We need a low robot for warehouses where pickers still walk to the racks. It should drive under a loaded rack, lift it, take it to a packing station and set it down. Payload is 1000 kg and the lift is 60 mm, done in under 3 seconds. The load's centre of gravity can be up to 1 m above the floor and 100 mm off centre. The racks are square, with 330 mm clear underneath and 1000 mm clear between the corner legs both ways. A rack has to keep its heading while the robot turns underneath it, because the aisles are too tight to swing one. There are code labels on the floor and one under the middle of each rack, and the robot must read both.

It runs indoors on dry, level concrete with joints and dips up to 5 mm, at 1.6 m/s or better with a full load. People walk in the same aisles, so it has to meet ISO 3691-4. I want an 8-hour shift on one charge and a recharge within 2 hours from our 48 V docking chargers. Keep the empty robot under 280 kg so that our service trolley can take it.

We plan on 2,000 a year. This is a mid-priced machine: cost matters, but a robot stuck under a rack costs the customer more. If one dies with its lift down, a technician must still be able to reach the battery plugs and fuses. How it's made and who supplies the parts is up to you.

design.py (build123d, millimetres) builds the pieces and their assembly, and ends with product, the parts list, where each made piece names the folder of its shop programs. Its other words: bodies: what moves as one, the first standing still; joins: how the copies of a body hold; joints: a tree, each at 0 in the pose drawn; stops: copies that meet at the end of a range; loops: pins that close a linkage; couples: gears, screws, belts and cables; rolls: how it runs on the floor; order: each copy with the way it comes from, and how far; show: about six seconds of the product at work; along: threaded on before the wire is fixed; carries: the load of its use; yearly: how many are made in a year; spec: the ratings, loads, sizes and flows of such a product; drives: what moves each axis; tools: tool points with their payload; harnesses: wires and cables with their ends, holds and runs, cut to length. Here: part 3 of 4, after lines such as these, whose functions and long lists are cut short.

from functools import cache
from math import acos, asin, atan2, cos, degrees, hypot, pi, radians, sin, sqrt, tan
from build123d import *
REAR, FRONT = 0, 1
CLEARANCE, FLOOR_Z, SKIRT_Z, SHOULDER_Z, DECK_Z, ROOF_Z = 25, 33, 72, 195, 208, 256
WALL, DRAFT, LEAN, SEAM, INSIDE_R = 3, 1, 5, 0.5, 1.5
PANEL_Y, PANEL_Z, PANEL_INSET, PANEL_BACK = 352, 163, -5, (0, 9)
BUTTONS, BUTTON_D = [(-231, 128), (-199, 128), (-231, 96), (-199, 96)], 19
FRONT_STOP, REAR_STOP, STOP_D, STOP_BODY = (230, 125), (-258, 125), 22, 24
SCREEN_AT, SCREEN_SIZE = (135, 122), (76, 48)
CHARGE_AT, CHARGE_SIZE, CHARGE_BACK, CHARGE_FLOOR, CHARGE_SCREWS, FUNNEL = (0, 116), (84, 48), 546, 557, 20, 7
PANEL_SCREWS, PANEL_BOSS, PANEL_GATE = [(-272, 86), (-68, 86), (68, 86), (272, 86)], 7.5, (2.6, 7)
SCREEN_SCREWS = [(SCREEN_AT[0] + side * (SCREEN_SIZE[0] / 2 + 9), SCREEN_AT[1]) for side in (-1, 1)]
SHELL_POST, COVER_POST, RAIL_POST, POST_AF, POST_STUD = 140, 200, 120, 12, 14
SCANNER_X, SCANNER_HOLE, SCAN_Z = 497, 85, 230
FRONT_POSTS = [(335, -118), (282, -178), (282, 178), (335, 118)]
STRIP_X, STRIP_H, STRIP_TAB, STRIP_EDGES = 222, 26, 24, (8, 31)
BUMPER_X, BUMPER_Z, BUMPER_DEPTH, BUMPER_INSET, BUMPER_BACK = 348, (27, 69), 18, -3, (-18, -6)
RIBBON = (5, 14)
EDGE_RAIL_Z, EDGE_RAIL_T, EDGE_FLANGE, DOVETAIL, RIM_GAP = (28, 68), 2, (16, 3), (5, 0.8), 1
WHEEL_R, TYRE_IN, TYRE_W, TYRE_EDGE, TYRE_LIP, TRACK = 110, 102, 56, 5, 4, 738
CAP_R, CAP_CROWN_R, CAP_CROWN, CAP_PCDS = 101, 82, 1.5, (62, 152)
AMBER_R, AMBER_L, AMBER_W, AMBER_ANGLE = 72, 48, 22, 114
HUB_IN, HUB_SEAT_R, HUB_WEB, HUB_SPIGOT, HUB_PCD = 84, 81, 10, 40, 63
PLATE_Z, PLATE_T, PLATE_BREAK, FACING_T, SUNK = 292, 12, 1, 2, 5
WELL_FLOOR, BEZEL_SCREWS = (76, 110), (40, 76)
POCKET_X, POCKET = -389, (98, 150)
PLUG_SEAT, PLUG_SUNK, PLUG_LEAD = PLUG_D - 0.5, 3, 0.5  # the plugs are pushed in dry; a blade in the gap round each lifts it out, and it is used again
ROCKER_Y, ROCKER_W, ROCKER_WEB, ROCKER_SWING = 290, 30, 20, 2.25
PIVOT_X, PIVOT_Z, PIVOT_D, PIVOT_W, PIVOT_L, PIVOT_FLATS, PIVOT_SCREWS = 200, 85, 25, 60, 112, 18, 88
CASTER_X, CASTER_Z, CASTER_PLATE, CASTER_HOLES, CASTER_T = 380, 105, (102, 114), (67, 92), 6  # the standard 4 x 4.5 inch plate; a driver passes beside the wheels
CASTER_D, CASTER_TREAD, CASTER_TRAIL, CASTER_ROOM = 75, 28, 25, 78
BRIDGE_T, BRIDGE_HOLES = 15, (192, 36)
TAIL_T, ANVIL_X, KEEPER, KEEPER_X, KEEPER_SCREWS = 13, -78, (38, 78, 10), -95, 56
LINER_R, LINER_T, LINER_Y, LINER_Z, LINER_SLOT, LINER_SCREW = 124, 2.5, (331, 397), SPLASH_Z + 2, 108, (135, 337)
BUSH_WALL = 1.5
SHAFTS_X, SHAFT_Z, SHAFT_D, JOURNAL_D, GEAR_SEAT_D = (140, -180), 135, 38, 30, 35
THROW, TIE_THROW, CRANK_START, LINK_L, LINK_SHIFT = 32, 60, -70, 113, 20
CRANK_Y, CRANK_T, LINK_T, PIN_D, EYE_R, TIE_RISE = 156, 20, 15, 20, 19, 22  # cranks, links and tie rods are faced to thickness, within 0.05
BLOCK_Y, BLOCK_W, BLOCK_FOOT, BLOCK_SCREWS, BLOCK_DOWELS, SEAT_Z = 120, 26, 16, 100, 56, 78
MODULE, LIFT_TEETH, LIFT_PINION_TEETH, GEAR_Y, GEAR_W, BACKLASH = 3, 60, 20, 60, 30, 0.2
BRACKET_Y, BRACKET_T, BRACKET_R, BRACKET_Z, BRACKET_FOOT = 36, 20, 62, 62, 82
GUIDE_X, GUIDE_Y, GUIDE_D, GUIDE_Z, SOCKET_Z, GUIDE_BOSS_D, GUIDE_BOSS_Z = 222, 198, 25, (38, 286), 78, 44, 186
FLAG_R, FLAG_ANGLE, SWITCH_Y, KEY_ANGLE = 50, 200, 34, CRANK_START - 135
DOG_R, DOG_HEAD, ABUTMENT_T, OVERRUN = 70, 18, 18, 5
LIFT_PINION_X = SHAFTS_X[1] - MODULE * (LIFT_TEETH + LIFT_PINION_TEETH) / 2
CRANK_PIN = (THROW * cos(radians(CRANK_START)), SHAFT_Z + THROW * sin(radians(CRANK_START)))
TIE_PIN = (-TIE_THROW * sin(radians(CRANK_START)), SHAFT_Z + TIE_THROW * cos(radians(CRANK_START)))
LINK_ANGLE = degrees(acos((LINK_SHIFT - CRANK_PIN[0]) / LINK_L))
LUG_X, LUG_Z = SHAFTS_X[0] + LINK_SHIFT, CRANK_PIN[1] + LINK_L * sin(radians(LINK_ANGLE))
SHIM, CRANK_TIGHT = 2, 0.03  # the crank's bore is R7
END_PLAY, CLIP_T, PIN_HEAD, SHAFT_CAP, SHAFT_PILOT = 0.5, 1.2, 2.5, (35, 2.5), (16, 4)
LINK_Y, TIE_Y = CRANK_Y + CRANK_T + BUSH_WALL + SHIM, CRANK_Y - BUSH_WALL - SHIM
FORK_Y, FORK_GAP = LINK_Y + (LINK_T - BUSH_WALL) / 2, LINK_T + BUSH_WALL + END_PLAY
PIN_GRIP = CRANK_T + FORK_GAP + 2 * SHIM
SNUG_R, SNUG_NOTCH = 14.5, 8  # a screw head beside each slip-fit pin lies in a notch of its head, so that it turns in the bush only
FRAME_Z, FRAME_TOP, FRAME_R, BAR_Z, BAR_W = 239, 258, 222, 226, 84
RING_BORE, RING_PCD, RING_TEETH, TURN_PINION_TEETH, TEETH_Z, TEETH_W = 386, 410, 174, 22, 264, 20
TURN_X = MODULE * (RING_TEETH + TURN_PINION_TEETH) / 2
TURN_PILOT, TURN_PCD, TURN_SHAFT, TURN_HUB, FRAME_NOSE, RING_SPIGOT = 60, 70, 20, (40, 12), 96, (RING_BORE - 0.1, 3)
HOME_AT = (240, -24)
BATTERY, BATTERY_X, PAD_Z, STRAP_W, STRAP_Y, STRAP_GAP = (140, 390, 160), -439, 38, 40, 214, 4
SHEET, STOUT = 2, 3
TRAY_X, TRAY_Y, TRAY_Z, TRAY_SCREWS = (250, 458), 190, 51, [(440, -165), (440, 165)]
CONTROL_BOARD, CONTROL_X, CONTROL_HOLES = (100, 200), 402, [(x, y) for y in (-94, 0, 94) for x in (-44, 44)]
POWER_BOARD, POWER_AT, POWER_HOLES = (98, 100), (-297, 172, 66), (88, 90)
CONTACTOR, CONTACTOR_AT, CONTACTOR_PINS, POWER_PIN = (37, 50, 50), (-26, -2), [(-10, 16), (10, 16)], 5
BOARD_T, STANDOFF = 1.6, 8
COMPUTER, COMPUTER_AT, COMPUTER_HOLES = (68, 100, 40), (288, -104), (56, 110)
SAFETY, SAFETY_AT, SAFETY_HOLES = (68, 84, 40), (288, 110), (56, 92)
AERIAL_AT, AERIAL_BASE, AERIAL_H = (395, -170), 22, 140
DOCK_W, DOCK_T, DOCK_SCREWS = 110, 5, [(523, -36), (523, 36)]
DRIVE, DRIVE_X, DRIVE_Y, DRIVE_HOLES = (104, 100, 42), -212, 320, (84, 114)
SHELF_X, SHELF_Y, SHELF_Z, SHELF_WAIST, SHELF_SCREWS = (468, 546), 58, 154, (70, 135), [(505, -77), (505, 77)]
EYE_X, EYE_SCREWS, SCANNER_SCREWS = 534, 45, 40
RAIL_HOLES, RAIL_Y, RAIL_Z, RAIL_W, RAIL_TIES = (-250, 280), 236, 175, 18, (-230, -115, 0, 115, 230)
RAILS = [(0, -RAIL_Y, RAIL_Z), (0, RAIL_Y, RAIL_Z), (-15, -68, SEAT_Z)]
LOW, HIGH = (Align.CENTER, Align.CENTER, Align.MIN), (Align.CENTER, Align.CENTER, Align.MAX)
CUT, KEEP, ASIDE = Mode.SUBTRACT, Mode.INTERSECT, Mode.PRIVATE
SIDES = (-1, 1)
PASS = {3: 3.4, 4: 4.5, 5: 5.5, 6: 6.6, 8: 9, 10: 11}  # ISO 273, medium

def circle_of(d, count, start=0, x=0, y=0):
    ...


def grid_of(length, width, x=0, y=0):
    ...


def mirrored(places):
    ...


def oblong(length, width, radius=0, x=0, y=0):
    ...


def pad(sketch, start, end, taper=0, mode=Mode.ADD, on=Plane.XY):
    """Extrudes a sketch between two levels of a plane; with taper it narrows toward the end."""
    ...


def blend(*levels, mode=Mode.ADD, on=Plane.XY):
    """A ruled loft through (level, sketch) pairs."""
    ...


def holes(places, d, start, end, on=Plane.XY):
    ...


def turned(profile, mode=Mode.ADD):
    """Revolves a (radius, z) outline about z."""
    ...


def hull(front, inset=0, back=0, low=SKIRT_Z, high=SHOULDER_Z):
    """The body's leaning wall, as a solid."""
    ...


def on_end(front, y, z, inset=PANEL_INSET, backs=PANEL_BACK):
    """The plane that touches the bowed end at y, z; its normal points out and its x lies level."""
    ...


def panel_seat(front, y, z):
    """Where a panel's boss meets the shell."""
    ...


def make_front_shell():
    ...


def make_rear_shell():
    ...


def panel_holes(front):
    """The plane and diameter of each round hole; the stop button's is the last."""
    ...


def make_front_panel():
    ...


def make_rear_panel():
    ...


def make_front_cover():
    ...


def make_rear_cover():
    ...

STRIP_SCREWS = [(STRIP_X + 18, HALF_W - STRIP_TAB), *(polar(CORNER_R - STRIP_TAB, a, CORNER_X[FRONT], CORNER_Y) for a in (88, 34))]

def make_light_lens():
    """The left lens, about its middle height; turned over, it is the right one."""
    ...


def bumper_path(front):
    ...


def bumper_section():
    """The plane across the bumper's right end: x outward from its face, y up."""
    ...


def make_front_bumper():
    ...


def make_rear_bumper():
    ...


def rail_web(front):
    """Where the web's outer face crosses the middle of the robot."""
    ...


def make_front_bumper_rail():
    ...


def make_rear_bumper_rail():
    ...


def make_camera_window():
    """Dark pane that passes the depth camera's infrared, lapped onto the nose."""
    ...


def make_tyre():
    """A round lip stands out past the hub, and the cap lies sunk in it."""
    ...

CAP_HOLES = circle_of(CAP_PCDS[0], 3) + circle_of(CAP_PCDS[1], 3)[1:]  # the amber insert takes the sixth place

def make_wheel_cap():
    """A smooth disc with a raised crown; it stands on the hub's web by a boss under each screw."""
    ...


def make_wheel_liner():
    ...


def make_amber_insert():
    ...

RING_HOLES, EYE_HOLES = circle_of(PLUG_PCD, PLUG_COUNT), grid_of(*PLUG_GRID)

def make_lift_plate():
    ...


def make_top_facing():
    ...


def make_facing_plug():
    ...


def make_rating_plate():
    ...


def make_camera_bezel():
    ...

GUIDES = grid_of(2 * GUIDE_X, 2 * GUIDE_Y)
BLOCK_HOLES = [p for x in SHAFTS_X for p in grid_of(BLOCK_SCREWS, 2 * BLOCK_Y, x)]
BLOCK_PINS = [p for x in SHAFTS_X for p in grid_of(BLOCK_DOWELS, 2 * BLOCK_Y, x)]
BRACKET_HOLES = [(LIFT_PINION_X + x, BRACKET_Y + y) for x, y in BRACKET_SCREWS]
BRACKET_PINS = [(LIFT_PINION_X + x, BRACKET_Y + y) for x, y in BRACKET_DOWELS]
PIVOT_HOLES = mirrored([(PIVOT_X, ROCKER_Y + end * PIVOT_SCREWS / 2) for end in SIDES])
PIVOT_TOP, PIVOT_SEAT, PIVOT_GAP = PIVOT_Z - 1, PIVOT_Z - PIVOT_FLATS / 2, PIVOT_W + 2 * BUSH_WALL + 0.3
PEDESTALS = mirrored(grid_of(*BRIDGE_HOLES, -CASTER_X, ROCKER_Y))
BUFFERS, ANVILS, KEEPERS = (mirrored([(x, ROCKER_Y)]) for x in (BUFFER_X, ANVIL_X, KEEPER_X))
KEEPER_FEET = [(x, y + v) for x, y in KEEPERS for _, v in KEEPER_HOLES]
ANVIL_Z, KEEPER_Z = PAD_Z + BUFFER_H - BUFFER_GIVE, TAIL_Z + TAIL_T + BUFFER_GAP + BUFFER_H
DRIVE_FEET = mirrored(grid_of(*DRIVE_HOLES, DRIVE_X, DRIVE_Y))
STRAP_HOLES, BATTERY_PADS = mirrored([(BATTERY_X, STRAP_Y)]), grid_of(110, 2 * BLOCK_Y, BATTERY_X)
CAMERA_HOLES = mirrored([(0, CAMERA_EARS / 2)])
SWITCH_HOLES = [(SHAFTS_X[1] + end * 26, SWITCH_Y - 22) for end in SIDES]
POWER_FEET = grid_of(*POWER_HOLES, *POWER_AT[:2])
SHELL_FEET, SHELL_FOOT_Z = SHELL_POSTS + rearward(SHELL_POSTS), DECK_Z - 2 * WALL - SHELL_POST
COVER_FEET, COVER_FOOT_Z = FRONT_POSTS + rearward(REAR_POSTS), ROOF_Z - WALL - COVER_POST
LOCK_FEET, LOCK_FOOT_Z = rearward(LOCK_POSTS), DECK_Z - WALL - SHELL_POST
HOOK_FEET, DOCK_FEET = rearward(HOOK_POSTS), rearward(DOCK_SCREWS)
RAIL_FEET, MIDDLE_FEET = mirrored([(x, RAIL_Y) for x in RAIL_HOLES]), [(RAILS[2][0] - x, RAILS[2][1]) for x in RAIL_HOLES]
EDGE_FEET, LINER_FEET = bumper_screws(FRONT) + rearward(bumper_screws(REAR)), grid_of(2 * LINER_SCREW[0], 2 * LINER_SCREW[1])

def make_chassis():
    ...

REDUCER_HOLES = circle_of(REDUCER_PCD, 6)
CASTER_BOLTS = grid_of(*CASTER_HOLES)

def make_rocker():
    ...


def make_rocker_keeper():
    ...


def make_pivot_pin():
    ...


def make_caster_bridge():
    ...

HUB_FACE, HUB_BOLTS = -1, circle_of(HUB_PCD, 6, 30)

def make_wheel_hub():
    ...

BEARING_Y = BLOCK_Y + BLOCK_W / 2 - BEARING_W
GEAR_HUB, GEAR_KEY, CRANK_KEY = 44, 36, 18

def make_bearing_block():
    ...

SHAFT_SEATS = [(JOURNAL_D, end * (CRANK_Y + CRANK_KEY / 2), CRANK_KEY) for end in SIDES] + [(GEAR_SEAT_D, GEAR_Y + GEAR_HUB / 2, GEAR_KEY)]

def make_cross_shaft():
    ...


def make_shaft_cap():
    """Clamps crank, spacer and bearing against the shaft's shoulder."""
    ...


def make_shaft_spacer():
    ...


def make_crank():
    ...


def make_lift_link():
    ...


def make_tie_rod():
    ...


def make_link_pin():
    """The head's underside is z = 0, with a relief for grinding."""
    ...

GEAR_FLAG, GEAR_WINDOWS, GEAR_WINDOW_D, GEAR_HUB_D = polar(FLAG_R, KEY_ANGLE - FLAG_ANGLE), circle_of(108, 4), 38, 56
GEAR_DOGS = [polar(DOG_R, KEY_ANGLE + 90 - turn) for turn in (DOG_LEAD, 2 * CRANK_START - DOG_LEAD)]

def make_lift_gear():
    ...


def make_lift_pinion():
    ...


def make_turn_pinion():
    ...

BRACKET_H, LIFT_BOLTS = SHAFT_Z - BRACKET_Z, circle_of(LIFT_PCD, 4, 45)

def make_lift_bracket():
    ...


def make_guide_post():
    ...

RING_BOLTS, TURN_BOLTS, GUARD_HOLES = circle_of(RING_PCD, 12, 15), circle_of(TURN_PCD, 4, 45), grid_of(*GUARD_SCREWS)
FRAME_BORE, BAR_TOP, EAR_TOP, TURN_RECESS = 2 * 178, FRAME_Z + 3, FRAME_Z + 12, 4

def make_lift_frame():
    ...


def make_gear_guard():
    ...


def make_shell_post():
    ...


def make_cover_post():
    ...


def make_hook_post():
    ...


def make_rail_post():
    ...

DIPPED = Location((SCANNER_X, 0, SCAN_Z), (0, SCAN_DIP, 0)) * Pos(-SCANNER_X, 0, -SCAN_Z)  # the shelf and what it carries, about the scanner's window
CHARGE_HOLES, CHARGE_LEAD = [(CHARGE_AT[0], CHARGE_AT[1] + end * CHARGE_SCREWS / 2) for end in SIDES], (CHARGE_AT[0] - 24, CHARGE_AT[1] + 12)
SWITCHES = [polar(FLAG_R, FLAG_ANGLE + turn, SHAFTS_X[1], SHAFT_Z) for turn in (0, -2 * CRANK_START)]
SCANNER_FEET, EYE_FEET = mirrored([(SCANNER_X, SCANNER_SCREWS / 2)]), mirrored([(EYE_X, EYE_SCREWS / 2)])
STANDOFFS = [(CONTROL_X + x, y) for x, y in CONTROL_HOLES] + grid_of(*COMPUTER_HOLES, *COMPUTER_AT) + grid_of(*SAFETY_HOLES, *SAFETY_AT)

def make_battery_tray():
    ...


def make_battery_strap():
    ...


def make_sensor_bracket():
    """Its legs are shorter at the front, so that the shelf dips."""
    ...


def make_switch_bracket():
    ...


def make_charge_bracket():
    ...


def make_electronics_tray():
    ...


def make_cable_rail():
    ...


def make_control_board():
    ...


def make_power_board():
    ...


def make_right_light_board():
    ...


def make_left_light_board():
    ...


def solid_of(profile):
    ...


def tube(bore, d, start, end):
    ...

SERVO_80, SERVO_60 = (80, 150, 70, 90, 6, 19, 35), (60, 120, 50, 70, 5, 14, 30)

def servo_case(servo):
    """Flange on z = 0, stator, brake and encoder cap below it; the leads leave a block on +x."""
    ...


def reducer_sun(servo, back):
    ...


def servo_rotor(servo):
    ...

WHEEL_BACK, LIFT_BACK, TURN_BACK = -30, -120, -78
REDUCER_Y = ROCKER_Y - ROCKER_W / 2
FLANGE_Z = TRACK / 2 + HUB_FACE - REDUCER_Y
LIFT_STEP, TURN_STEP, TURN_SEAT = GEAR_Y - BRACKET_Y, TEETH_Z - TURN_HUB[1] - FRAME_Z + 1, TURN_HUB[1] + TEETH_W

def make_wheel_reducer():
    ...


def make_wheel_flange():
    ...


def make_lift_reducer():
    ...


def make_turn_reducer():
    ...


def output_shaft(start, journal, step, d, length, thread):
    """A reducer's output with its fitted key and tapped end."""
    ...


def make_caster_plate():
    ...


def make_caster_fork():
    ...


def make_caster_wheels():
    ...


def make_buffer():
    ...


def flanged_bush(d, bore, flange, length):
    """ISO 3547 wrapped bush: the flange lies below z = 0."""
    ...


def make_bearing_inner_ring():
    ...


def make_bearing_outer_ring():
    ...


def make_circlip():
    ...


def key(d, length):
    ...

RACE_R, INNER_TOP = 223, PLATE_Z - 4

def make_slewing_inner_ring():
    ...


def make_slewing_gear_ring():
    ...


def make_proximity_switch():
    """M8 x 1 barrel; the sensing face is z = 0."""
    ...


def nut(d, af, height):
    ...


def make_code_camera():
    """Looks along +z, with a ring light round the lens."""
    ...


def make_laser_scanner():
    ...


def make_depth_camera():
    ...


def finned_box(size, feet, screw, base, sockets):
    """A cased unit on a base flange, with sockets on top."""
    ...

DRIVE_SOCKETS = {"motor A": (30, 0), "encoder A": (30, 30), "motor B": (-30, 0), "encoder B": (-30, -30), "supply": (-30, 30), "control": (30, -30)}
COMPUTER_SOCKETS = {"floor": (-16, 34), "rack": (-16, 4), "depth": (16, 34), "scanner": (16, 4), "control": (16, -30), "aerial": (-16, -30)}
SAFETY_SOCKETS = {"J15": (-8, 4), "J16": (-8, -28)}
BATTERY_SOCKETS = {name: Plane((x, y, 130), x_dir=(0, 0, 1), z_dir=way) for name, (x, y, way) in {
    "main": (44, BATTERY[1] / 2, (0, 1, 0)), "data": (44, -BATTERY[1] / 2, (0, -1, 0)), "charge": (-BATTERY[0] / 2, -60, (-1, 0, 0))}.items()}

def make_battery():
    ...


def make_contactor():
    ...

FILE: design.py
def make_aerial():
    """A rod on a base with an M6 stud; the tray is its ground plane."""
    return solid_of([(0, -9), (3, -9), (3, 0), (AERIAL_BASE / 2, 0), (AERIAL_BASE / 2, 14), (5, 22), (4, AERIAL_H - 2), (2, AERIAL_H), (0, AERIAL_H)])


def make_battery_pad():
    """Foam tape, 6 thick, as the strap squeezes it."""
    with BuildPart() as p:
        Box(STRAP_W - 2, BATTERY[1] - 20, STRAP_GAP + 0.3, align=HIGH)
    return p.part


def make_push_button():
    """19 mm panel button; the panel's face is z = 0."""
    r = BUTTON_D / 2 - 0.1
    return solid_of([(0, 1.5), (7, 1.5), (7, 0.8), (8, 0.8), (8, 2), (10, 2), (11, 0), (r, 0), (r, -16), (8, -16), (8, -28), (0, -28)])


def make_stop_button():
    r = STOP_D / 2 - 0.1
    return solid_of([(0, 22), (10, 21), (15, 18), (15, 12), (9, 10), (9, 6), (14, 5), (14, 0), (r, 0), (r, -16), (10, -16), (10, -STOP_BODY), (0, -STOP_BODY)])


def panel_unit(at, size, back, ears, gap=0):
    """A case that lies in the rear panel, from the level back to a bezel which follows the panel."""
    with BuildPart() as p:
        add(hull(REAR, PANEL_INSET - 2 - gap, PANEL_BACK[REAR]))
        pad(oblong(size[0] + 2 * ears, size[1] + 10, 6, *at), back, 600, mode=KEEP, on=Plane.YZ)
        with BuildPart(mode=CUT):
            add(hull(REAR, PANEL_INSET - gap, PANEL_BACK[REAR]))
            pad(oblong(*size, 5, *at), back, 600, mode=CUT, on=Plane.YZ)
    return p.part


def make_screen():
    face = on_end(REAR, *SCREEN_AT).origin.X
    with BuildPart() as p:
        add(panel_unit(SCREEN_AT, SCREEN_SIZE, face - 22, 15))
        pad(oblong(SCREEN_SIZE[0] - 10, SCREEN_SIZE[1] - 10, 3, *SCREEN_AT), face - 6, face + 20, mode=CUT, on=Plane.YZ)
        for place in SCREEN_SCREWS:
            holes([(0, 0)], PASS[4], 3, -1, on_end(REAR, *place))
    return p.part


def make_charge_socket():
    """It stands clear of the panel; a funnel leads the charger's plug onto two blades."""
    mouth = lambda inset: oblong(CHARGE_SIZE[0] - 2 * inset, CHARGE_SIZE[1] - 2 * inset, 3, *CHARGE_AT)
    with BuildPart() as p:
        add(panel_unit(CHARGE_AT, CHARGE_SIZE, CHARGE_BACK, 5, SEAM))
        blend((CHARGE_FLOOR, mouth(FUNNEL)), (CHARGE_FLOOR + 14, mouth(FUNNEL)), (CHARGE_FLOOR + 28, mouth(0)), mode=CUT, on=Plane.YZ)
        for side in SIDES:
            pad(oblong(20, 4, 0, CHARGE_AT[0] + side * 20, CHARGE_AT[1]), CHARGE_FLOOR, CHARGE_FLOOR + 12, on=Plane.YZ)
        holes(CHARGE_HOLES, PASS[5], CHARGE_BACK, CHARGE_FLOOR, Plane.YZ)
    return p.part


def bumper_switch(front):
    with BuildPart() as p:
        with BuildSketch(bumper_section()):
            with Locations((RIBBON[0] / 2 - BUMPER_DEPTH, sum(BUMPER_Z) / 2)):
                Rectangle(*RIBBON)
        sweep(path=bumper_path(front))
    return p.part


def make_standoff():
    return solid_of([(1.5, 0), (2.1, 0), (2.1, STANDOFF), (1.5, STANDOFF)])


def make_dowel():
    return solid_of([(0, 0), (2.4, 0), (3, 0.6), (3, 15.4), (2.4, 16), (0, 16)])


def make_tie_mount():
    with BuildPart() as p:
        pad(oblong(19, 19, 2), 0, 1.5)
        pad(oblong(10, 6), 1.5, 5.5)
        pad(oblong(6, 8), 1.5, 4, mode=CUT)
    return p.part


CLIP_REACH = 14


def make_post_clip():
    """Springs onto a post's corners; a cable tie goes through its saddle."""
    with BuildPart() as p:
        with BuildSketch():
            Circle(9)
            add(oblong(CLIP_REACH, 12, 1, CLIP_REACH / 2))
            Circle(POST_AF / sqrt(3), mode=CUT)
            add([oblong(10, 11, 0, -7), oblong(2.5, 7, 0, CLIP_REACH - 2.75)], mode=CUT)
        extrude(amount=4, both=True)
    return p.part


HEADS = {"ISO4762": {4: 7, 5: 8.5, 6: 10, 8: 13, 10: 16, 12: DOG_HEAD}, "ISO7380": {4: 7.6, 5: 9.5, 6: 10.5, 8: 14}, "ISO7045": {3: 5.6}, "TAPPING": {3.5: 6.6}}


@cache
def screw(name):
    """A standard screw by its name; the shank points to -z."""
    standard, size = name.split()
    d, length = map(float, size.lstrip("M").split("x"))
    r, head = d / 2, HEADS[standard][d] / 2 if standard in HEADS else 1.12 * d
    top, outline = {"ISO4762": (d, [(r, 0), (head, 0), (head, 0.9 * d), (head - 0.1 * d, d)]),
                    "ISO7380": (0.55 * d, [(r, 0), (head, 0), (head, 0.1 * d), (0.75 * head, 0.36 * d), (0.42 * head, 0.55 * d)]),
                    "ISO10642": (0, [(r, r - head), (head, 0)])}.get(standard, (0.8 * d, [(r, 0), (head, 0), (head, 0.4 * d), (0.6 * head, 0.8 * d)]))
    with BuildPart() as p:
        turned([(0, -length), (0.8 * r, -length), (r, 0.2 * r - length), *outline, (0, top)])
        with BuildSketch(Plane.XY.offset(top)):
            if standard in ("ISO7045", "TAPPING"):
                Rectangle(0.9 * d, 0.2 * d)
                Rectangle(0.2 * d, 0.9 * d)
            else:
                RegularPolygon((0.4 if standard == "ISO4762" else 0.31) * d, 6, major_radius=False)
        extrude(amount=-0.4 * d, mode=CUT)
    return p.part


# ---------------------------------------------------------------- Places

def across(x, y, z, side, angle=0):
    """A place whose z points to that side of the robot, and whose x rises from the robot's by angle."""
    return Plane((x, y, z), x_dir=(cos(radians(angle)), 0, sin(radians(angle))), z_dir=(0, side, 0)).location


def at(places, z, base=Location(), flip=False):
    return [base * Location((x, y, z), (180 * flip, 0, 0)) for x, y in places]


def on_each(bases, places, z, flip=False):
    return [place for base in bases for place in at(places, z, base, flip)]


BACKWARD = Rot(0, 0, 180)
WHEELS = [across(0, side * TRACK / 2, WHEEL_R, side, AMBER_ANGLE) for side in SIDES]
REDUCERS = [across(0, side * REDUCER_Y, WHEEL_R, side, 180) for side in SIDES]
LIFT_DRIVE, TURN_DRIVE = across(LIFT_PINION_X, BRACKET_Y, SHAFT_Z, 1), Pos(TURN_X, 0, FRAME_Z - 1)
LIFT_OUTPUT = across(LIFT_PINION_X, BRACKET_Y, SHAFT_Z, 1, (180 + (180 - KEY_ANGLE) * LIFT_TEETH) / LIFT_PINION_TEETH)
TURN_OUTPUT = TURN_DRIVE * Rot(0, 0, 180 / TURN_PINION_TEETH)
MOTORS = [*(r * Pos(0, 0, WHEEL_BACK) for r in REDUCERS), across(LIFT_PINION_X, BRACKET_Y + LIFT_BACK, SHAFT_Z, 1, 90)]
TURN_MOTOR = TURN_DRIVE * Location((0, 0, TURN_BACK), 90)
CASTERS = [(end * CASTER_X, side * ROCKER_Y) for end in (1, -1) for side in SIDES]
SHAFTS = [across(x, 0, SHAFT_Z, -1, KEY_ANGLE) for x in SHAFTS_X]
CORNERS = [(x, side) for x in SHAFTS_X for side in SIDES]
SHAFT_ENDS = [across(x, side * (CRANK_Y + CRANK_T), SHAFT_Z, side) for x, side in CORNERS]
GEAR = across(SHAFTS_X[1], GEAR_Y, SHAFT_Z, 1, KEY_ANGLE)
# Each eye of a link or tie rod: on the face with the bush's flange, with z into the eye
EYES = [*(across(x + CRANK_PIN[0], side * LINK_Y, CRANK_PIN[1], side) for x, side in CORNERS),
        *(across(x + LINK_SHIFT, side * LINK_Y, LUG_Z, side, 90) for x, side in CORNERS),
        *(across(x + TIE_PIN[0], side * TIE_Y, TIE_PIN[1], -side, CRANK_START - 90) for x, side in CORNERS)]
ON_CRANKS, IN_FORKS = EYES[:4] + EYES[8:], EYES[4:8]
PINS = [eye * Pos(0, 0, (FORK_Y - PIN_GRIP / 2 if eye in IN_FORKS else CRANK_Y) - LINK_Y) for eye in EYES]
LIMITS = [across(x, SWITCH_Y, z, 1) for x, z in SWITCHES]
STOPS = [panel_holes(FRONT)[-1][0].location, BACKWARD * panel_holes(REAR)[-1][0].location]
SCREEN_SEATS = [BACKWARD * on_end(REAR, *place).location for place in SCREEN_SCREWS]
KNOBS = [on_end(FRONT, *b).location for b in BUTTONS]
STRIP_Z, BOARD_Z = SKIRT_Z + STRIP_H / 2, TRAY_Z + STANDOFF
PLATE_TOP = PLATE_Z + PLATE_T
TIE_MOUNTS = [Location((-544, -66, FLOOR_Z), 90), *at([(180, -68)], FRAME_Z, flip=True), *at([(30, -68)], BAR_Z, flip=True), Pos(515, 0, FLOOR_Z),
              *at(mirrored([(-CASTER_X, 258)]), CASTER_Z + BRIDGE_T)]
# post, its number, height, the way the saddle points
CLIPPED = {"right wheel": ("Hook", 2, 140, -20), "left wheel": ("Hook", 1, 140, 20), "left supply": ("Rail", 3, 145, 180),
           "crossing left": ("Cover", 5, 212, 0), "crossing right": ("Cover", 6, 212, 0), "left loom": ("Cover", 4, 150, 20), "right loom": ("Cover", 1, 150, -20),
           "rear left": ("Shell", 9, 128, 80), "rear right": ("Shell", 10, 138, -90), "front left": ("Shell", 4, 108, 0), "front right": ("Shell", 3, 108, 0)}
POST_CLIPS = {name: Location((*{"Cover": COVER_FEET, "Hook": HOOK_FEET, "Shell": SHELL_FEET, "Rail": RAIL_FEET}[kind][k - 1], z), way) for name, (kind, k, z, way) in CLIPPED.items()}

# name: standard, places. Screws in metal are set with medium threadlocker, which is not listed as a join
SCREWS = {
    "Caster screw": ("ISO4762 M10x20", on_each(at(CASTERS, 0), CASTER_BOLTS, CASTER_Z - CASTER_T, True)),
    "Bridge screw": ("ISO4762 M8x30", at(PEDESTALS, CASTER_Z + BRIDGE_T)),
    "Pivot screw": ("ISO4762 M10x35", at(PIVOT_HOLES, PIVOT_SEAT + PIVOT_FLATS)),
    "Keeper screw": ("ISO4762 M8x25", at(KEEPER_FEET, KEEPER_Z + KEEPER[2])),
    "Reducer screw": ("ISO4762 M8x25", on_each(REDUCERS, REDUCER_HOLES, -10, True)),
    "Motor screw": ("ISO4762 M6x20", on_each(MOTORS, circle_of(SERVO_80[3], 4, 45), -10, True)),
    "Wheel screw": ("ISO4762 M8x20", on_each(WHEELS, HUB_BOLTS, HUB_FACE + HUB_WEB)),
    "Cap screw": ("ISO10642 M3x30", on_each(WHEELS, CAP_HOLES, TYRE_W / 2 + WALL + CAP_CROWN)),

    "Block screw": ("ISO4762 M10x30", at(BLOCK_HOLES, SEAT_Z + BLOCK_FOOT) + at(BRACKET_HOLES, BRACKET_Z + BLOCK_FOOT)),
    "Lift reducer screw": ("ISO4762 M10x25", at(LIFT_BOLTS, BRACKET_T - 9, LIFT_DRIVE)),
    "Lift pinion screw": ("ISO7380 M8x16", at([(0, 0)], LIFT_STEP + GEAR_W + 3, LIFT_OUTPUT)),
    "Shaft screw": ("ISO10642 M6x20", on_each(SHAFT_ENDS, [(0, 0)], SHAFT_CAP[1])),
    "Snug screw": ("ISO7380 M4x8", on_each(PINS[4:], [(SNUG_R, 0)], 0, True)),
    "Flag screw": ("ISO4762 M8x20", at([GEAR_FLAG], 0, GEAR, True)),
    "Dog screw": ("ISO4762 M12x25", at(GEAR_DOGS, GEAR_W, GEAR)),
    "Switch bracket screw": ("ISO4762 M5x12", at(SWITCH_HOLES, SEAT_Z + STOUT)),
    "Camera screw": ("ISO4762 M4x12", at(CAMERA_HOLES, SEAT_Z + 4) + at(CAMERA_HOLES, BAR_Z - 4, flip=True)),
    "Turn reducer screw": ("ISO4762 M6x20", at(TURN_BOLTS, 10, TURN_DRIVE)),
    "Turn motor screw": ("ISO4762 M5x20", at(circle_of(SERVO_60[3], 4, 45), -10, TURN_MOTOR, True)),
    "Turn pinion screw": ("ISO7380 M6x16", at([(0, 0)], TURN_STEP + TURN_SEAT + 2, TURN_OUTPUT)),
    "Guard screw": ("ISO10642 M4x12", at(GUARD_HOLES, FRAME_TOP + WALL)),
    "Ring screw": ("ISO4762 M8x35", at(RING_BOLTS, INNER_TOP - 9)),
    "Bezel screw": ("ISO10642 M4x12", at(grid_of(*BEZEL_SCREWS), BAR_TOP + WALL)),
    "Plate screw": ("ISO10642 M8x25", at(RING_HOLES, PLATE_TOP - PLUG_SUNK)),
    "Drive screw": ("ISO4762 M5x12", at(DRIVE_FEET, PAD_Z + 4)),
    "Strap screw": ("ISO4762 M6x16", at(STRAP_HOLES, PAD_Z + 2 * SHEET)),
    "Tray screw": ("ISO4762 M6x12", at(TRAY_SCREWS, TRAY_Z + SHEET) + at(SHELF_SCREWS, TRAY_Z + STOUT)),
    "Board screw": ("ISO7045 M3x8", at(STANDOFFS[:6], BOARD_Z + BOARD_T) + at(STANDOFFS[6:], BOARD_Z + 2) + at(POWER_FEET, POWER_AT[2] + BOARD_T)),
    "Sensor screw": ("ISO7045 M3x8", at(SCANNER_FEET + EYE_FEET, SHELF_Z - STOUT, DIPPED, True)),
    "Light screw": ("ISO7045 M3x10", at(mirrored(STRIP_SCREWS), STRIP_Z + 1 + BOARD_T)),
    "Rail screw": ("ISO7380 M4x12", at(RAIL_FEET, RAIL_Z + STOUT) + at(MIDDLE_FEET, SEAT_Z + STOUT)),
    "Panel screw": ("TAPPING 3.5x16", [base * Location((panel_seat(end, y, z) - PANEL_BOSS, y, z), (0, -90, 0))
                                       for end, base in ((FRONT, Location()), (REAR, BACKWARD)) for y, z in PANEL_SCREWS]),
    "Screen screw": ("ISO7380 M4x12", on_each(SCREEN_SEATS, [(0, 0)], 2)),
    "Charge bracket screw": ("ISO4762 M6x16", at(DOCK_FEET, SEAT_Z + DOCK_T)),
    "Socket screw": ("ISO4762 M5x16", at(CHARGE_HOLES, CHARGE_FLOOR, BACKWARD * Plane.YZ.location)),
    "Bumper screw": ("ISO7380 M5x12", at(EDGE_FEET, EDGE_RAIL_Z[1])),
    "Liner screw": ("ISO7380 M4x12", at(LINER_FEET, LINER_Z + WALL)),
    "Shell screw": ("ISO10642 M4x12", at(SHELL_FEET, DECK_Z - WALL)),
    "Cover screw": ("ISO10642 M4x12", at(FRONT_POSTS, ROOF_Z) + at(LOCK_FEET, DECK_Z)),
}


def screws(name):
    return [place * screw(SCREWS[name][0]) for place in SCREWS[name][1]]


def spread(piece, places):
    return [place * piece for place in places]


if __name__ == "__main__":
    assembly = Compound(children=[
        Location() * make_chassis(),  # Chassis-1
        Location() * make_front_shell(),  # Front shell-1
        BACKWARD * make_rear_shell(),  # Rear shell-1
        Location() * make_front_panel(),  # Front panel-1
        BACKWARD * make_rear_panel(),  # Rear panel-1
        Location() * make_camera_window(),  # Camera window-1
        Location() * make_front_cover(),  # Front cover-1
        BACKWARD * make_rear_cover(),  # Rear cover-1
        Location() * make_front_bumper(),  # Front bumper-1
        BACKWARD * make_rear_bumper(),  # Rear bumper-1
        Location() * make_front_bumper_rail(),  # Front bumper rail-1
        BACKWARD * make_rear_bumper_rail(),  # Rear bumper rail-1
        Location() * bumper_switch(FRONT),  # Front bumper switch-1
        BACKWARD * bumper_switch(REAR),  # Rear bumper switch-1
        *spread(make_light_lens(), [Location((0, 0, STRIP_Z), (a, 0, 0)) for a in (180, 0)]),  # Light lens
        Pos(0, 0, STRIP_Z + 1) * make_right_light_board(),  # Right light board-1
        Pos(0, 0, STRIP_Z + 1) * make_left_light_board(),  # Left light board-1
        KNOBS[0] * make_push_button(),  # Start button-1
        *spread(make_push_button(), KNOBS[1:]),  # Push button
        *spread(nut(BUTTON_D - 0.2, 22, 3), on_each(KNOBS, [(0, 0)], -WALL - 3.1)),  # Button nut
        *spread(make_stop_button(), STOPS),  # Stop button
        *spread(nut(STOP_D - 0.2, 26, 4), on_each(STOPS, [(0, 0)], -WALL - 4.1)),  # Stop button nut
        BACKWARD * make_charge_socket(),  # Charge socket-1
        BACKWARD * make_charge_bracket(),  # Charge bracket-1
        BACKWARD * make_screen(),  # Screen-1
        *spread(make_shell_post(), at(SHELL_FEET, SHELL_FOOT_Z) + at(LOCK_FEET, LOCK_FOOT_Z)),  # Shell post
        *spread(make_cover_post(), at(COVER_FEET, COVER_FOOT_Z)),  # Cover post
        *spread(make_hook_post(), at(HOOK_FEET, COVER_FOOT_Z)),  # Hook post
        *spread(make_rail_post(), at(RAIL_FEET, RAIL_Z - RAIL_POST)),  # Rail post
        *spread(make_cable_rail(), map(Location, RAILS, (0, 0, 180))),  # Cable rail
        *spread(make_tie_mount(), TIE_MOUNTS),  # Tie mount
        *spread(make_post_clip(), POST_CLIPS.values()),  # Post clip

        *spread(make_rocker(), at(mirrored([(0, ROCKER_Y)]), 0)),  # Rocker
        *spread(make_pivot_pin(), [across(PIVOT_X, side * ROCKER_Y, PIVOT_Z, -1) for side in SIDES]),  # Pivot pin
        *spread(flanged_bush(PIVOT_D, PIVOT_D + 0.02, 35, 20), [across(PIVOT_X, side * ROCKER_Y + end * PIVOT_W / 2, PIVOT_Z, -end) for side in SIDES for end in SIDES]),  # Pivot bush
        *spread(make_buffer(), at(BUFFERS, PAD_Z) + at(BUFFERS, KEEPER_Z, flip=True)),  # Buffer
        *spread(make_rocker_keeper(), at(KEEPERS, KEEPER_Z)),  # Rocker keeper
        *spread(make_caster_bridge(), at(CASTERS[2:], CASTER_Z)),  # Caster bridge
        *spread(make_caster_plate(), at(CASTERS, 0)),  # Caster plate
        *spread(make_caster_fork(), at(CASTERS, 0)),  # Caster fork
        *spread(make_caster_wheels(), [across(x - CASTER_TRAIL, y, CASTER_D / 2, 1) for x, y in CASTERS]),  # Caster wheels
        *spread(servo_case(SERVO_80), MOTORS),  # Servo motor
        *spread(servo_rotor(SERVO_80), MOTORS),  # Servo rotor
        *spread(make_wheel_reducer(), REDUCERS),  # Wheel reducer
        *spread(reducer_sun(SERVO_80, WHEEL_BACK), REDUCERS),  # Wheel reducer sun
        *spread(make_wheel_flange(), [w * Pos(0, 0, HUB_FACE - FLANGE_Z) for w in WHEELS]),  # Wheel reducer output
        *spread(make_wheel_hub(), WHEELS),  # Wheel hub
        *spread(make_tyre(), WHEELS),  # Tyre
        *spread(make_wheel_cap(), on_each(WHEELS, [(0, 0)], TYRE_W / 2)),  # Wheel cap
        *spread(make_amber_insert(), on_each(WHEELS, [(AMBER_R, 0)], TYRE_W / 2 + WALL)),  # Amber insert
        *spread(make_wheel_liner(), [BACKWARD, Location()]),  # Wheel liner

        *spread(make_dowel(), at(BLOCK_PINS, SEAT_Z - 9) + at(BRACKET_PINS, BRACKET_Z - 9)),  # Dowel
        *spread(make_bearing_block(), [across(x, side * BLOCK_Y, SHAFT_Z, side, 90 + 90 * side) for x, side in CORNERS]),  # Bearing block
        *spread(make_bearing_outer_ring(), [across(x, side * BEARING_Y, SHAFT_Z, side) for x, side in CORNERS]),  # Bearing outer ring
        *spread(make_bearing_inner_ring(), [across(x, side * BEARING_Y, SHAFT_Z, side) for x, side in CORNERS]),  # Bearing inner ring
        *spread(make_cross_shaft(), [across(x, 0, SHAFT_Z, 1, KEY_ANGLE) for x in SHAFTS_X]),  # Cross shaft
        *spread(make_shaft_spacer(), [across(x, side * CRANK_Y, SHAFT_Z, -side) for x, side in CORNERS]),  # Shaft spacer
        *spread(key(JOURNAL_D, CRANK_KEY), [s * Pos(0, 0, -z) for s in SHAFTS for _, z, _ in SHAFT_SEATS[:2]]),  # Crank key
        *spread(make_crank(), [s * Pos(0, 0, z) for s in SHAFTS for z in (CRANK_Y, -CRANK_Y - CRANK_T)]),  # Crank
        *spread(make_shaft_cap(), SHAFT_ENDS),  # Shaft cap
        *spread(make_lift_link(), [across(x + CRANK_PIN[0], side * (LINK_Y + LINK_T), CRANK_PIN[1], -side, LINK_ANGLE) for x, side in CORNERS]),  # Lift link
        *spread(make_tie_rod(), [across(SHAFTS_X[side < 0] + TIE_PIN[0], side * (TIE_Y - LINK_T), TIE_PIN[1], side, 90 + 90 * side) for side in SIDES]),  # Tie rod
        *spread(flanged_bush(PIN_D, PIN_D + 0.03, 30, LINK_T), EYES),  # Link bush
        *spread(tube(PIN_D + 0.1, 28, 0, SHIM), [eye * Pos(0, 0, z) for z in (-BUSH_WALL - SHIM, LINK_T + END_PLAY) for eye in ON_CRANKS]),  # Support washer
        *spread(make_link_pin(), PINS),  # Link pin
        *spread(make_circlip(), on_each(PINS, [(0, 0)], PIN_GRIP)),  # Circlip
        GEAR * Pos(0, 0, GEAR_HUB / 2) * key(GEAR_SEAT_D, GEAR_KEY),  # Gear key-1
        GEAR * make_lift_gear(),  # Lift gear-1
        LIFT_DRIVE * make_lift_bracket(),  # Lift bracket-1
        LIFT_DRIVE * make_lift_reducer(),  # Lift reducer-1
        LIFT_DRIVE * Rot(0, 0, -90) * reducer_sun(SERVO_80, LIFT_BACK),  # Lift reducer sun-1
        LIFT_OUTPUT * output_shaft(LIFT_BACK + 50.1, 35, LIFT_STEP, 25, GEAR_W, 8),  # Lift reducer output-1
        LIFT_OUTPUT * Pos(0, 0, LIFT_STEP) * make_lift_pinion(),  # Lift pinion-1
        LIFT_OUTPUT * Pos(0, 0, LIFT_STEP + GEAR_W) * tube(9, 34, 0, 3),  # Lift pinion washer-1
        Location() * make_switch_bracket(),  # Switch bracket-1
        *spread(make_proximity_switch(), on_each(LIMITS, [(0, 0)], GEAR_Y - SWITCH_Y - 9.5) + at([HOME_AT], TEETH_Z - 1.5)),  # Proximity switch
        *spread(nut(8, 13, 4), on_each(LIMITS, [(0, 0)], 0) + on_each(LIMITS, [(0, 0)], -STOUT - 4) + at([HOME_AT], FRAME_Z - 4) + at([HOME_AT], FRAME_TOP)),  # Switch nut
        *spread(make_guide_post(), at(GUIDES, GUIDE_Z[0])),  # Guide post
        *spread(tube(GUIDE_D, GUIDE_D + 2 * BUSH_WALL, 0, 30), at(GUIDES, GUIDE_BOSS_Z + 2)),  # Guide bush
        Location() * make_lift_frame(),  # Lift frame-1

        TURN_DRIVE * make_turn_reducer(),  # Turn reducer-1
        TURN_DRIVE * Rot(0, 0, 90) * reducer_sun(SERVO_60, TURN_BACK),  # Turn reducer sun-1
        TURN_OUTPUT * output_shaft(TURN_BACK + 45.1, 25, TURN_STEP, TURN_SHAFT, TURN_SEAT, 6),  # Turn reducer output-1
        TURN_MOTOR * servo_case(SERVO_60),  # Turn motor-1
        TURN_MOTOR * servo_rotor(SERVO_60),  # Turn rotor-1
        TURN_OUTPUT * Pos(0, 0, TURN_STEP) * make_turn_pinion(),  # Turn pinion-1
        TURN_OUTPUT * Pos(0, 0, TURN_STEP + TURN_SEAT) * tube(6.6, 28, 0, 2),  # Turn pinion washer-1
        Pos(0, 0, FRAME_TOP) * make_gear_guard(),  # Gear guard-1
        Location() * make_slewing_inner_ring(),  # Slewing inner ring-1
        Location() * make_slewing_gear_ring(),  # Slewing gear ring-1
        Pos(0, 0, BAR_TOP) * make_camera_bezel(),  # Camera bezel-1
        Pos(0, 0, PLATE_Z) * make_lift_plate(),  # Lift plate-1
        Pos(0, 0, PLATE_TOP) * make_top_facing(),  # Top facing-1
        *spread(make_facing_plug(), at(RING_HOLES + EYE_HOLES, PLATE_TOP - PLUG_SUNK)),  # Facing plug
        Pos(POCKET_X, 0, PLATE_TOP - SUNK) * make_rating_plate(),  # Rating plate-1

        *spread(make_code_camera(), [Location((0, 0, SEAT_Z), (180, 0, 0)), Pos(0, 0, BAR_Z)]),  # Code camera
        Location() * make_sensor_bracket(),  # Sensor bracket-1
        DIPPED * Pos(SCANNER_X, 0, SHELF_Z) * make_laser_scanner(),  # Laser scanner-1
        DIPPED * Pos(EYE_X, 0, SHELF_Z) * make_depth_camera(),  # Depth camera-1
        Pos(0, 0, TRAY_Z) * make_electronics_tray(),  # Electronics tray-1
        *spread(make_standoff(), at(STANDOFFS, TRAY_Z)),  # Standoff
        Pos(CONTROL_X, 0, BOARD_Z) * make_control_board(),  # Control board-1
        Pos(*POWER_AT) * make_power_board(),  # Power board-1
        Pos(*POWER_AT) * Pos(*CONTACTOR_AT, BOARD_T) * make_contactor(),  # Contactor-1
        Pos(*COMPUTER_AT, BOARD_Z) * finned_box(COMPUTER, COMPUTER_HOLES, 3, 2, COMPUTER_SOCKETS.values()),  # Vision computer-1
        Pos(*SAFETY_AT, BOARD_Z) * finned_box(SAFETY, SAFETY_HOLES, 3, 2, SAFETY_SOCKETS.values()),  # Safety controller-1
        Pos(*AERIAL_AT, TRAY_Z + SHEET) * make_aerial(),  # Antenna-1
        Pos(*AERIAL_AT, TRAY_Z - 5.2) * nut(6, 10, 5.2),  # Antenna nut-1
        *spread(finned_box(DRIVE, DRIVE_HOLES, 5, 4, DRIVE_SOCKETS.values()), at(mirrored([(DRIVE_X, DRIVE_Y)]), PAD_Z)),  # Servo drive
        Pos(BATTERY_X, 0, PAD_Z) * make_battery_tray(),  # Battery tray-1
        Pos(BATTERY_X, 0, PAD_Z + SHEET) * make_battery(),  # Battery-1
        Pos(BATTERY_X, 0, PAD_Z + SHEET) * make_battery_strap(),  # Battery strap-1
        Pos(BATTERY_X, 0, PAD_Z + SHEET + BATTERY[2] + STRAP_GAP) * make_battery_pad(),  # Battery pad-1

        *screws("Caster screw"),  # Caster screw
        *screws("Bridge screw"),  # Bridge screw
        *screws("Pivot screw"),  # Pivot screw
        *screws("Keeper screw"),  # Keeper screw
        *screws("Reducer screw"),  # Reducer screw
        *screws("Motor screw"),  # Motor screw
        *screws("Wheel screw"),  # Wheel screw
        *screws("Cap screw"),  # Cap screw
        *screws("Block screw"),  # Block screw
        *screws("Lift reducer screw"),  # Lift reducer screw
        *screws("Lift pinion screw"),  # Lift pinion screw
        *screws("Shaft screw"),  # Shaft screw
        *screws("Snug screw"),  # Snug screw
        *screws("Flag screw"),  # Flag screw
        *screws("Dog screw"),  # Dog screw
        *screws("Switch bracket screw"),  # Switch bracket screw
        *screws("Camera screw"),  # Camera screw
        *screws("Turn reducer screw"),  # Turn reducer screw
        *screws("Turn motor screw"),  # Turn motor screw
        *screws("Turn pinion screw"),  # Turn pinion screw
        *screws("Guard screw"),  # Guard screw
        *screws("Ring screw"),  # Ring screw
        *screws("Bezel screw"),  # Bezel screw
        *screws("Plate screw"),  # Plate screw
        *screws("Drive screw"),  # Drive screw
        *screws("Strap screw"),  # Strap screw
        *screws("Tray screw"),  # Tray screw
        *screws("Board screw"),  # Board screw
        *screws("Sensor screw"),  # Sensor screw
        *screws("Light screw"),  # Light screw
        *screws("Rail screw"),  # Rail screw
        *screws("Panel screw"),  # Panel screw
        *screws("Socket screw"),  # Socket screw
        *screws("Charge bracket screw"),  # Charge bracket screw
        *screws("Screen screw"),  # Screen screw
        *spread(nut(4, 7, 5), on_each(SCREEN_SEATS, [(0, 0)], -WALL, True)),  # Screen nut
        *screws("Bumper screw"),  # Bumper screw
        *screws("Liner screw"),  # Liner screw
        *screws("Shell screw"),  # Shell screw
        *screws("Cover screw"),  # Cover screw
    ])


# ---------------------------------------------------------------- Electrics
# Rails
#   On and off: the latching start button closes the battery's remote input, and the battery's own switch then feeds all rails
#   48 V, 40 A (85 A for a second at the end of a loaded start): battery with its 60 A slow fuse, 8 mm2, XT90, 100 A DC contactor on the power board
#   48 V, 2 x 19 A: behind the contactor, a 40 A fuse and 6 mm2 for each drive. Off, this bus is bled and dead
#   Precharge: the safety controller's 24 V output closes a relay, which fills the bus through a 100 ohm PTC; 2 s later the contactor closes, on less than 1 V
#   48 V, 5 A: its own fuse ahead of the contactor, left loom, control board; it outlives a blown drive fuse
#   24 V, 5 A: control board, in three fused branches: drive logic and brakes 3 A; computer 2 A; safety controller, coils, scanner, sensors, lights and horn 2 A
#   5 V: control board, from the last branch; screen and CAN. 3.3 V: processor and gyro
#   Charging, 25 A: rear socket to the battery's own protected inlet, which is dead until a charger feeds it
# Stopping (ISO 3691-4, PL d)
#   The safety controller reads both stop buttons on two pulsed channels, the scanner's two safe outputs and both bumpers; the board only passes these on
#   Any of them drops SS1: the drives ramp down at 0.8 m/s2, which takes a friction of 0.36 at most, and 2.2 m from full speed with the response time
#   2.5 s later STO1, STO2 and the contactor drop, and the brakes close on standing shafts. From creep the stop is at peak torque, in 3 to 7 mm
#   Switched inputs and all outputs are on at 24 V, so a broken or grounded wire stops or slows the robot; the outputs carry test pulses
#   Restart takes the second button and the contactor's mirror contact closed, each fed by a test output
#   The third button, held, feeds both drives' release inputs from their own 24 V: with the torque off they free the wheels' brakes, and no others
#   The processor can only ask, by RUN and FAST. The safety controller never lifts SLS and SDI together, and the drives watch both on their safety encoders:
#     without FAST, SLS holds the wheels to 0.045 m/s either way, for reversing and turning on the spot, and the scanner's field reaches 0.9 m
#     with FAST, SDI lets each wheel turn forward only, and the field reaches 2.4 m
# Drivers and inputs
#   Right drive: right wheel and lift. Left drive: left wheel and turntable. Each motor has three phase leads and a screened cable for encoder and brake
#   Control board: third and fourth buttons, two lift limits, turntable home, bus voltage; CAN to drives, computer and battery, which ends the bus
#   Computer: floor, rack and depth cameras by USB, scanner by Ethernet, antenna by coax. No fans, and no wire on the turning plate

DRIVE_CONTROL, LIGHT_NETS = "DRIVE24 GND CANH CANL STO1 STO2 SS1 SLS SDI RELEASE", "+24V GREEN RED"
# reference: leads to, socket, x, y, angle, nets
CONTROL_PLUGS = {
    "J1": ("power board", "Micro-Fit 8", -30, 89, 0, "AUX GND COIL PRECHARGE BUS MIRROR TEST1"),
    "J2": ("right drive", "Micro-Fit 10", -27, -89, 0, DRIVE_CONTROL),
    "J3": ("left drive", "Micro-Fit 10", -10, 89, 0, DRIVE_CONTROL),
    "J4": ("computer", "PH 4", -42, -72, 90, "PC24 GND CANH CANL"),
    "J5": ("rear", "PH 10", -3, -89, 0, "CANH CANL GND POWER_ON +5V GND SCREEN_TX SCREEN_RX BUMP_REAR1 BUMP_REAR2"),
    "J6": ("front stop", "XH 4", 42, 70, 90, "TEST1 LOOP1 TEST2 LOOP2"),
    "J7": ("rear stop", "XH 4", 9, 89, 0, "LOOP1 STOP1 LOOP2 STOP2"),
    "J8": ("front bumper", "PH 2", 42, -14, 90, "BUMP_FRONT1 BUMP_FRONT2"),
    "J9": ("scanner", "XH 6", 42, 22, 90, "+24V GND FIELD1 FIELD2 CASE1 CASE2"),
    "J10": ("right light", "XH 3", 26, -89, 0, LIGHT_NETS),
    "J11": ("left light", "XH 3", 26, 89, 0, LIGHT_NETS),
    "J12": ("buttons", "XH 10", 42, -60, 90, "POWER_ON GND +24V LAMP RESTART TEST2 RELEASE DRIVE24 BUTTON GND"),
    "J13": ("sensors", "XH 9", -42, -40, 90, "+24V GND LOW +24V GND HIGH +24V GND HOME"),
    "J15": ("safety inputs", "Micro-Fit 12", -43, 60, 90, "+24V GND TEST1 TEST2 STOP1 STOP2 FIELD1 FIELD2 BUMP_FRONT1 BUMP_FRONT2 BUMP_REAR1 BUMP_REAR2"),
    "J16": ("safety outputs", "Micro-Fit 14", -43, 28, 90, "STO1 STO2 SS1 SLS COIL PRECHARGE MIRROR RESTART RELEASE RUN FAST CASE1 CASE2 SDI"),
}
UP, DOWN, FORWARD, BACK, LEFT, RIGHT = [0, 0, 1], [0, 0, -1], [1, 0, 0], [-1, 0, 0], [0, 1, 0], [0, -1, 0]
COLOURS = ("white", "brown", "green", "yellow", "grey", "pink", "blue", "violet", "orange")


def colour(net, pin):
    return {"GND": "black", "+24V": "red", "DRIVE24": "red", "PC24": "red", "+5V": "orange", "AUX": "red"}.get(net, COLOURS[(pin - 1) % len(COLOURS)])


def plug(copy, kind, place, out, row=UP, **more):
    return {"on": copy, "by": kind, "at": list(place), "out": list(out), "row": list(row), **more}


def on_board(board, ref):
    return {"board": f"{board} board-1", "ref": ref, "keyed": "labelled, and the branch reaches only its own socket"}


def on_drive(k, socket, kind):
    x, y = DRIVE_SOCKETS[socket]
    return plug(f"Servo drive-{k}", kind, (DRIVE_X + x, SIDES[k - 1] * DRIVE_Y + y, PAD_Z + DRIVE[2]), UP, FORWARD, keyed="coded housing")


def on_computer(socket, kind):
    x, y = COMPUTER_SOCKETS[socket]
    return plug("Vision computer-1", kind, (COMPUTER_AT[0] + x, COMPUTER_AT[1] + y, BOARD_Z + COMPUTER[2]), UP, FORWARD, keyed="labelled")


def on_safety(ref):
    x, y = SAFETY_SOCKETS[ref]
    return plug("Safety controller-1", f"Micro-Fit 2x{len(CONTROL_PLUGS[ref][5].split()) // 2}", (SAFETY_AT[0] + x, SAFETY_AT[1] + y, BOARD_Z + SAFETY[2]), UP, FORWARD)


def on_battery(socket, kind):
    face = BATTERY_SOCKETS[socket].offset(3)
    return plug("Battery-1", kind, face.origin + (BATTERY_X, 0, PAD_Z + SHEET), face.z_dir, UP, keyed="on different faces, out of each other's reach")


def on_shelf(copy, kind, x, y, height, out):
    shelf = Plane(DIPPED)
    return plug(copy, kind, shelf.from_local_coords((x, y, SHELF_Z + height)), shelf.from_local_coords(tuple(out)) - shelf.origin, shelf.z_dir)


def behind(copy, place, depth, pins=4):
    """The socket behind a panel button."""
    face = Plane(place)
    return plug(copy, f"JST XH {pins}", face.origin - face.z_dir * depth, -face.z_dir, face.x_dir, after=CLAD, keyed="labelled")


def behind_rear(at):
    return 22 - on_end(REAR, *at).origin.X, -at[0], at[1]


def bumper_lead(front):
    way = 1 if front else -1
    return plug(("Rear", "Front")[front] + " bumper switch-1", "lead", (way * rail_web(front), 0, sum(BUMPER_Z) / 2), (-way, 0, 0), pitch=2)


def tie(copy, place, along=FORWARD):
    return {"tie": copy, "at": list(place), "along": list(along)}


def rail_ties(k, d, lane=0, first=0):
    x, y, z = RAILS[k - 1]
    return {f"t{n}": tie(f"Cable rail-{k}", (x + RAIL_TIES[n], y + lane, z + STOUT + d / 2)) for n in range(first, len(RAIL_TIES))}

def clip_tie(name, d):
    clip = Plane(POST_CLIPS[name])
    return tie(f"Post clip-{list(POST_CLIPS).index(name) + 1}", clip.origin + clip.x_dir * (CLIP_REACH + d / 2), clip.y_dir)


def mount_tie(k, d):
    mount = Plane(TIE_MOUNTS[k - 1])
    return tie(f"Tie mount-{k}", mount.origin + mount.z_dir * (5.5 + d / 2), mount.x_dir)


def pins_of(ref, first, count):
    return [(pin, net) for pin, net in enumerate(CONTROL_PLUGS[ref][5].split(), 1) if first <= pin < first + count]


def leads(ref, to, count, first=1, size="AWG24", amps=0.1):
    """Single wires from so many pins of a control board socket."""
    return [[net, f"{ref}.{pin}", f"{to}.{pin - first + 1}", f"{size} {colour(net, pin)}", amps] for pin, net in pins_of(ref, first, count)]


def cable(kind, d, ref, to, count, first=1, amps=0.1):
    return {"kind": kind, "d": d, "from": ref, "to": to, "cores": [[net, str(pin), str(pin - first + 1), colour(net, pin), amps] for pin, net in pins_of(ref, first, count)]}


def ready_made(kind, start, end):
    return {"kind": kind, "d": 4, "from": start, "to": end, "amps": 0.6 if "USB" in kind else 0.1}


def harness(name, after, ends, runs, holds=None, wires=(), cables=()):
    """Ends that are named like a socket of the control board are that socket."""
    stations = {s for run in runs for s in (run["via"] if isinstance(run, dict) else run) if isinstance(s, str)}
    ends = {ref: on_board("Control", ref) for ref in CONTROL_PLUGS if ref in stations} | ends
    return {"name": name, "after": after, "ends": ends, "holds": holds or {}, "runs": runs, "wires": list(wires), "cables": list(cables)}


def covered(cover, *via):
    return {"via": list(via), "cover": cover}


def along_rail(last, slack=2):
    return covered("braid", *(step for n in range(len(RAIL_TIES) - 1, last, -1) for step in (f"t{n}", SPAN + slack)), f"t{last}")


def supply(name, net, size, amps, start, end, way, holds=None, after=None):
    return harness(name, after or OPEN, {"a": start, "b": end}, [["a", *way, "b"]], holds,
                   [[net, "a.2", "b.2", f"{size} mm2 silicone red", amps], ["GND", "a.1", "b.1", f"{size} mm2 silicone black", amps]])


def motor_harness(name, copy, place, servo, k, axis, size, amps, holds, runs):
    """The motor's own leads leave its block along the shaft."""
    frame, length = servo[:2]
    block, way = Plane(place), -1 if name == "Lift" else 1
    gland = lambda y, pitch: plug(copy, "lead", block.from_local_coords((frame / 2 + 8, y, 30 - length + 13 * way)), block.z_dir * way, block.y_dir, pitch=pitch)
    ends = {"phases": gland(-7, 4), "feedback": gland(8, 1.2), "power": on_drive(k, f"motor {axis}", "MR60"), "encoder": on_drive(k, f"encoder {axis}", "Micro-Fit 2x3")}
    cores = [[f"{name} {net}", str(pin), str(pin), COLOURS[pin - 1], 0.4] for pin, net in enumerate(("5V", "0V", "SD+", "SD-", "BRAKE+", "BRAKE-"), 1)]
    return harness(f"{name} motor", OPEN, ends, runs, holds,
                   [[f"{name} {phase}", f"phases.{pin}", f"power.{pin}", f"{size} silicone {shade}", amps] for pin, (phase, shade) in enumerate(zip("UVW", ("red", "yellow", "blue")), 1)],
                   [{"kind": "6x0.14 screened robot cable", "d": 4.6, "from": "feedback", "to": "encoder", "cores": cores}])


def wheel_harness(k, hand, to_encoder):
    side = SIDES[k - 1]
    x, y = DRIVE_SOCKETS["encoder A"]
    return motor_harness(f"{hand} wheel", f"Servo motor-{k}", MOTORS[k - 1], SERVO_80, k, "A", "AWG14", 19, {"post": clip_tie(hand.lower() + " wheel", 10)},
                         [["phases", 178, "post", 120, [DRIVE_X + x + 15, side * DRIVE_Y, 135], "power"],
                          ["feedback", 173, "post", to_encoder, [DRIVE_X + x + 20, side * (DRIVE_Y + 5) + y / 2, 140], "encoder"]])


OPEN, CLAD = "Light screw-1", "Shell screw-1"  # laid in the open chassis; plugged once the shells are on
CONTROL_CABLE, SENSOR_CABLE, SPAN = "6x0.25 screened twisted-pair cable", "3x0.14 robot cable", RAIL_TIES[1] - RAIL_TIES[0]
harnesses = [
    supply("Battery", "VBAT", 8, 40, on_battery("main", "XT90"), on_board("Power", "J1"), [160, [-365, 240, 168], [-328, 215, 135]]),
    supply("Left drive supply", "VLEFT", 6, 19, on_board("Power", "J2"), on_drive(2, "supply", "XT90"), [85, [-268, 208, 135], "post", 160, [-258, 335, 142]],
           {"post": clip_tie("left supply", 11)}),
    supply("Right drive supply", "VRIGHT", 6, 19, on_board("Power", "J3"), on_drive(1, "supply", "XT90"),
           [195, [-280, 188, 170], [-322, 192, 206], "left", 324, "right", 270, [-330, -255, 205], [-255, -285, 150]],
           {"left": clip_tie("crossing left", 11), "right": clip_tie("crossing right", 11)}),
    supply("Charge", "CHARGE", 6, 25, on_battery("charge", "XT90"), plug("Charge socket-1", "lead", (-CHARGE_BACK, -CHARGE_LEAD[0], CHARGE_LEAD[1]), FORWARD, pitch=6),
           [130, [-547, -42, 170], [-535, -12, 158], [-524, 10, 135]], after="Socket screw-1"),
    wheel_harness(1, "Right", 125),
    wheel_harness(2, "Left", 150),
    motor_harness("Lift", "Servo motor-3", MOTORS[2], SERVO_80, 1, "B", "AWG14", 19, {"y": {"at": [-290, -280, 175], "along": [0.4, -0.9, -0.2]}},
                  [["phases", 69, "y", 110, "power"], ["feedback", 67, "y", 140, "encoder"]]),
    motor_harness("Turntable", "Turn motor-1", TURN_MOTOR, SERVO_60, 2, "B", "AWG16", 11, rail_ties(2, 9, -5, 1),
                  [covered("braid", "phases", 325, [300, 70, 160], [308, 150, 160], [295, 222, 180], "t4"), ["feedback", 325, [296, 70, 160], [304, 150, 160], [295, 222, 180], "t4"],
                   along_rail(1, 1), ["t1", 240, [-160, 245, 196], [-230, 315, 165], "power"], ["t1", 225, [-160, 240, 196], [-230, 285, 160], "encoder"]]),
    harness("Left loom", OPEN, {"power": on_board("Power", "J4"), "drive": on_drive(2, "control", "Micro-Fit 2x5"), "stop": behind("Stop button-2", STOPS[1], STOP_BODY)},
            [["J1", 100, "front"], ["J3", 105, "front"], ["J7", 120, "front"], covered("braid", "front", 215, [330, 215, 180], "t4"), along_rail(0),
             ["t1", 155, [-168, 265, 165], "drive"], covered("tape", "t0", 210, [-270, 215, 190], [-272, 140, 150], "power"),
             covered("tape", "t0", 167, "bridge", 82, "rear", 42, "stop")],
            {"front": clip_tie("left loom", 9), "bridge": mount_tie(6, 4), "rear": clip_tie("rear left", 4), **rail_ties(2, 9, 5)},
            leads("J1", "power", 2, 1, "AWG20", 2) + leads("J1", "power", 7)[2:] + leads("J3", "drive", 10)[6:] + leads("J7", "stop", 4),
            [cable(CONTROL_CABLE, 5, "J3", "drive", 6, amps=1)]),
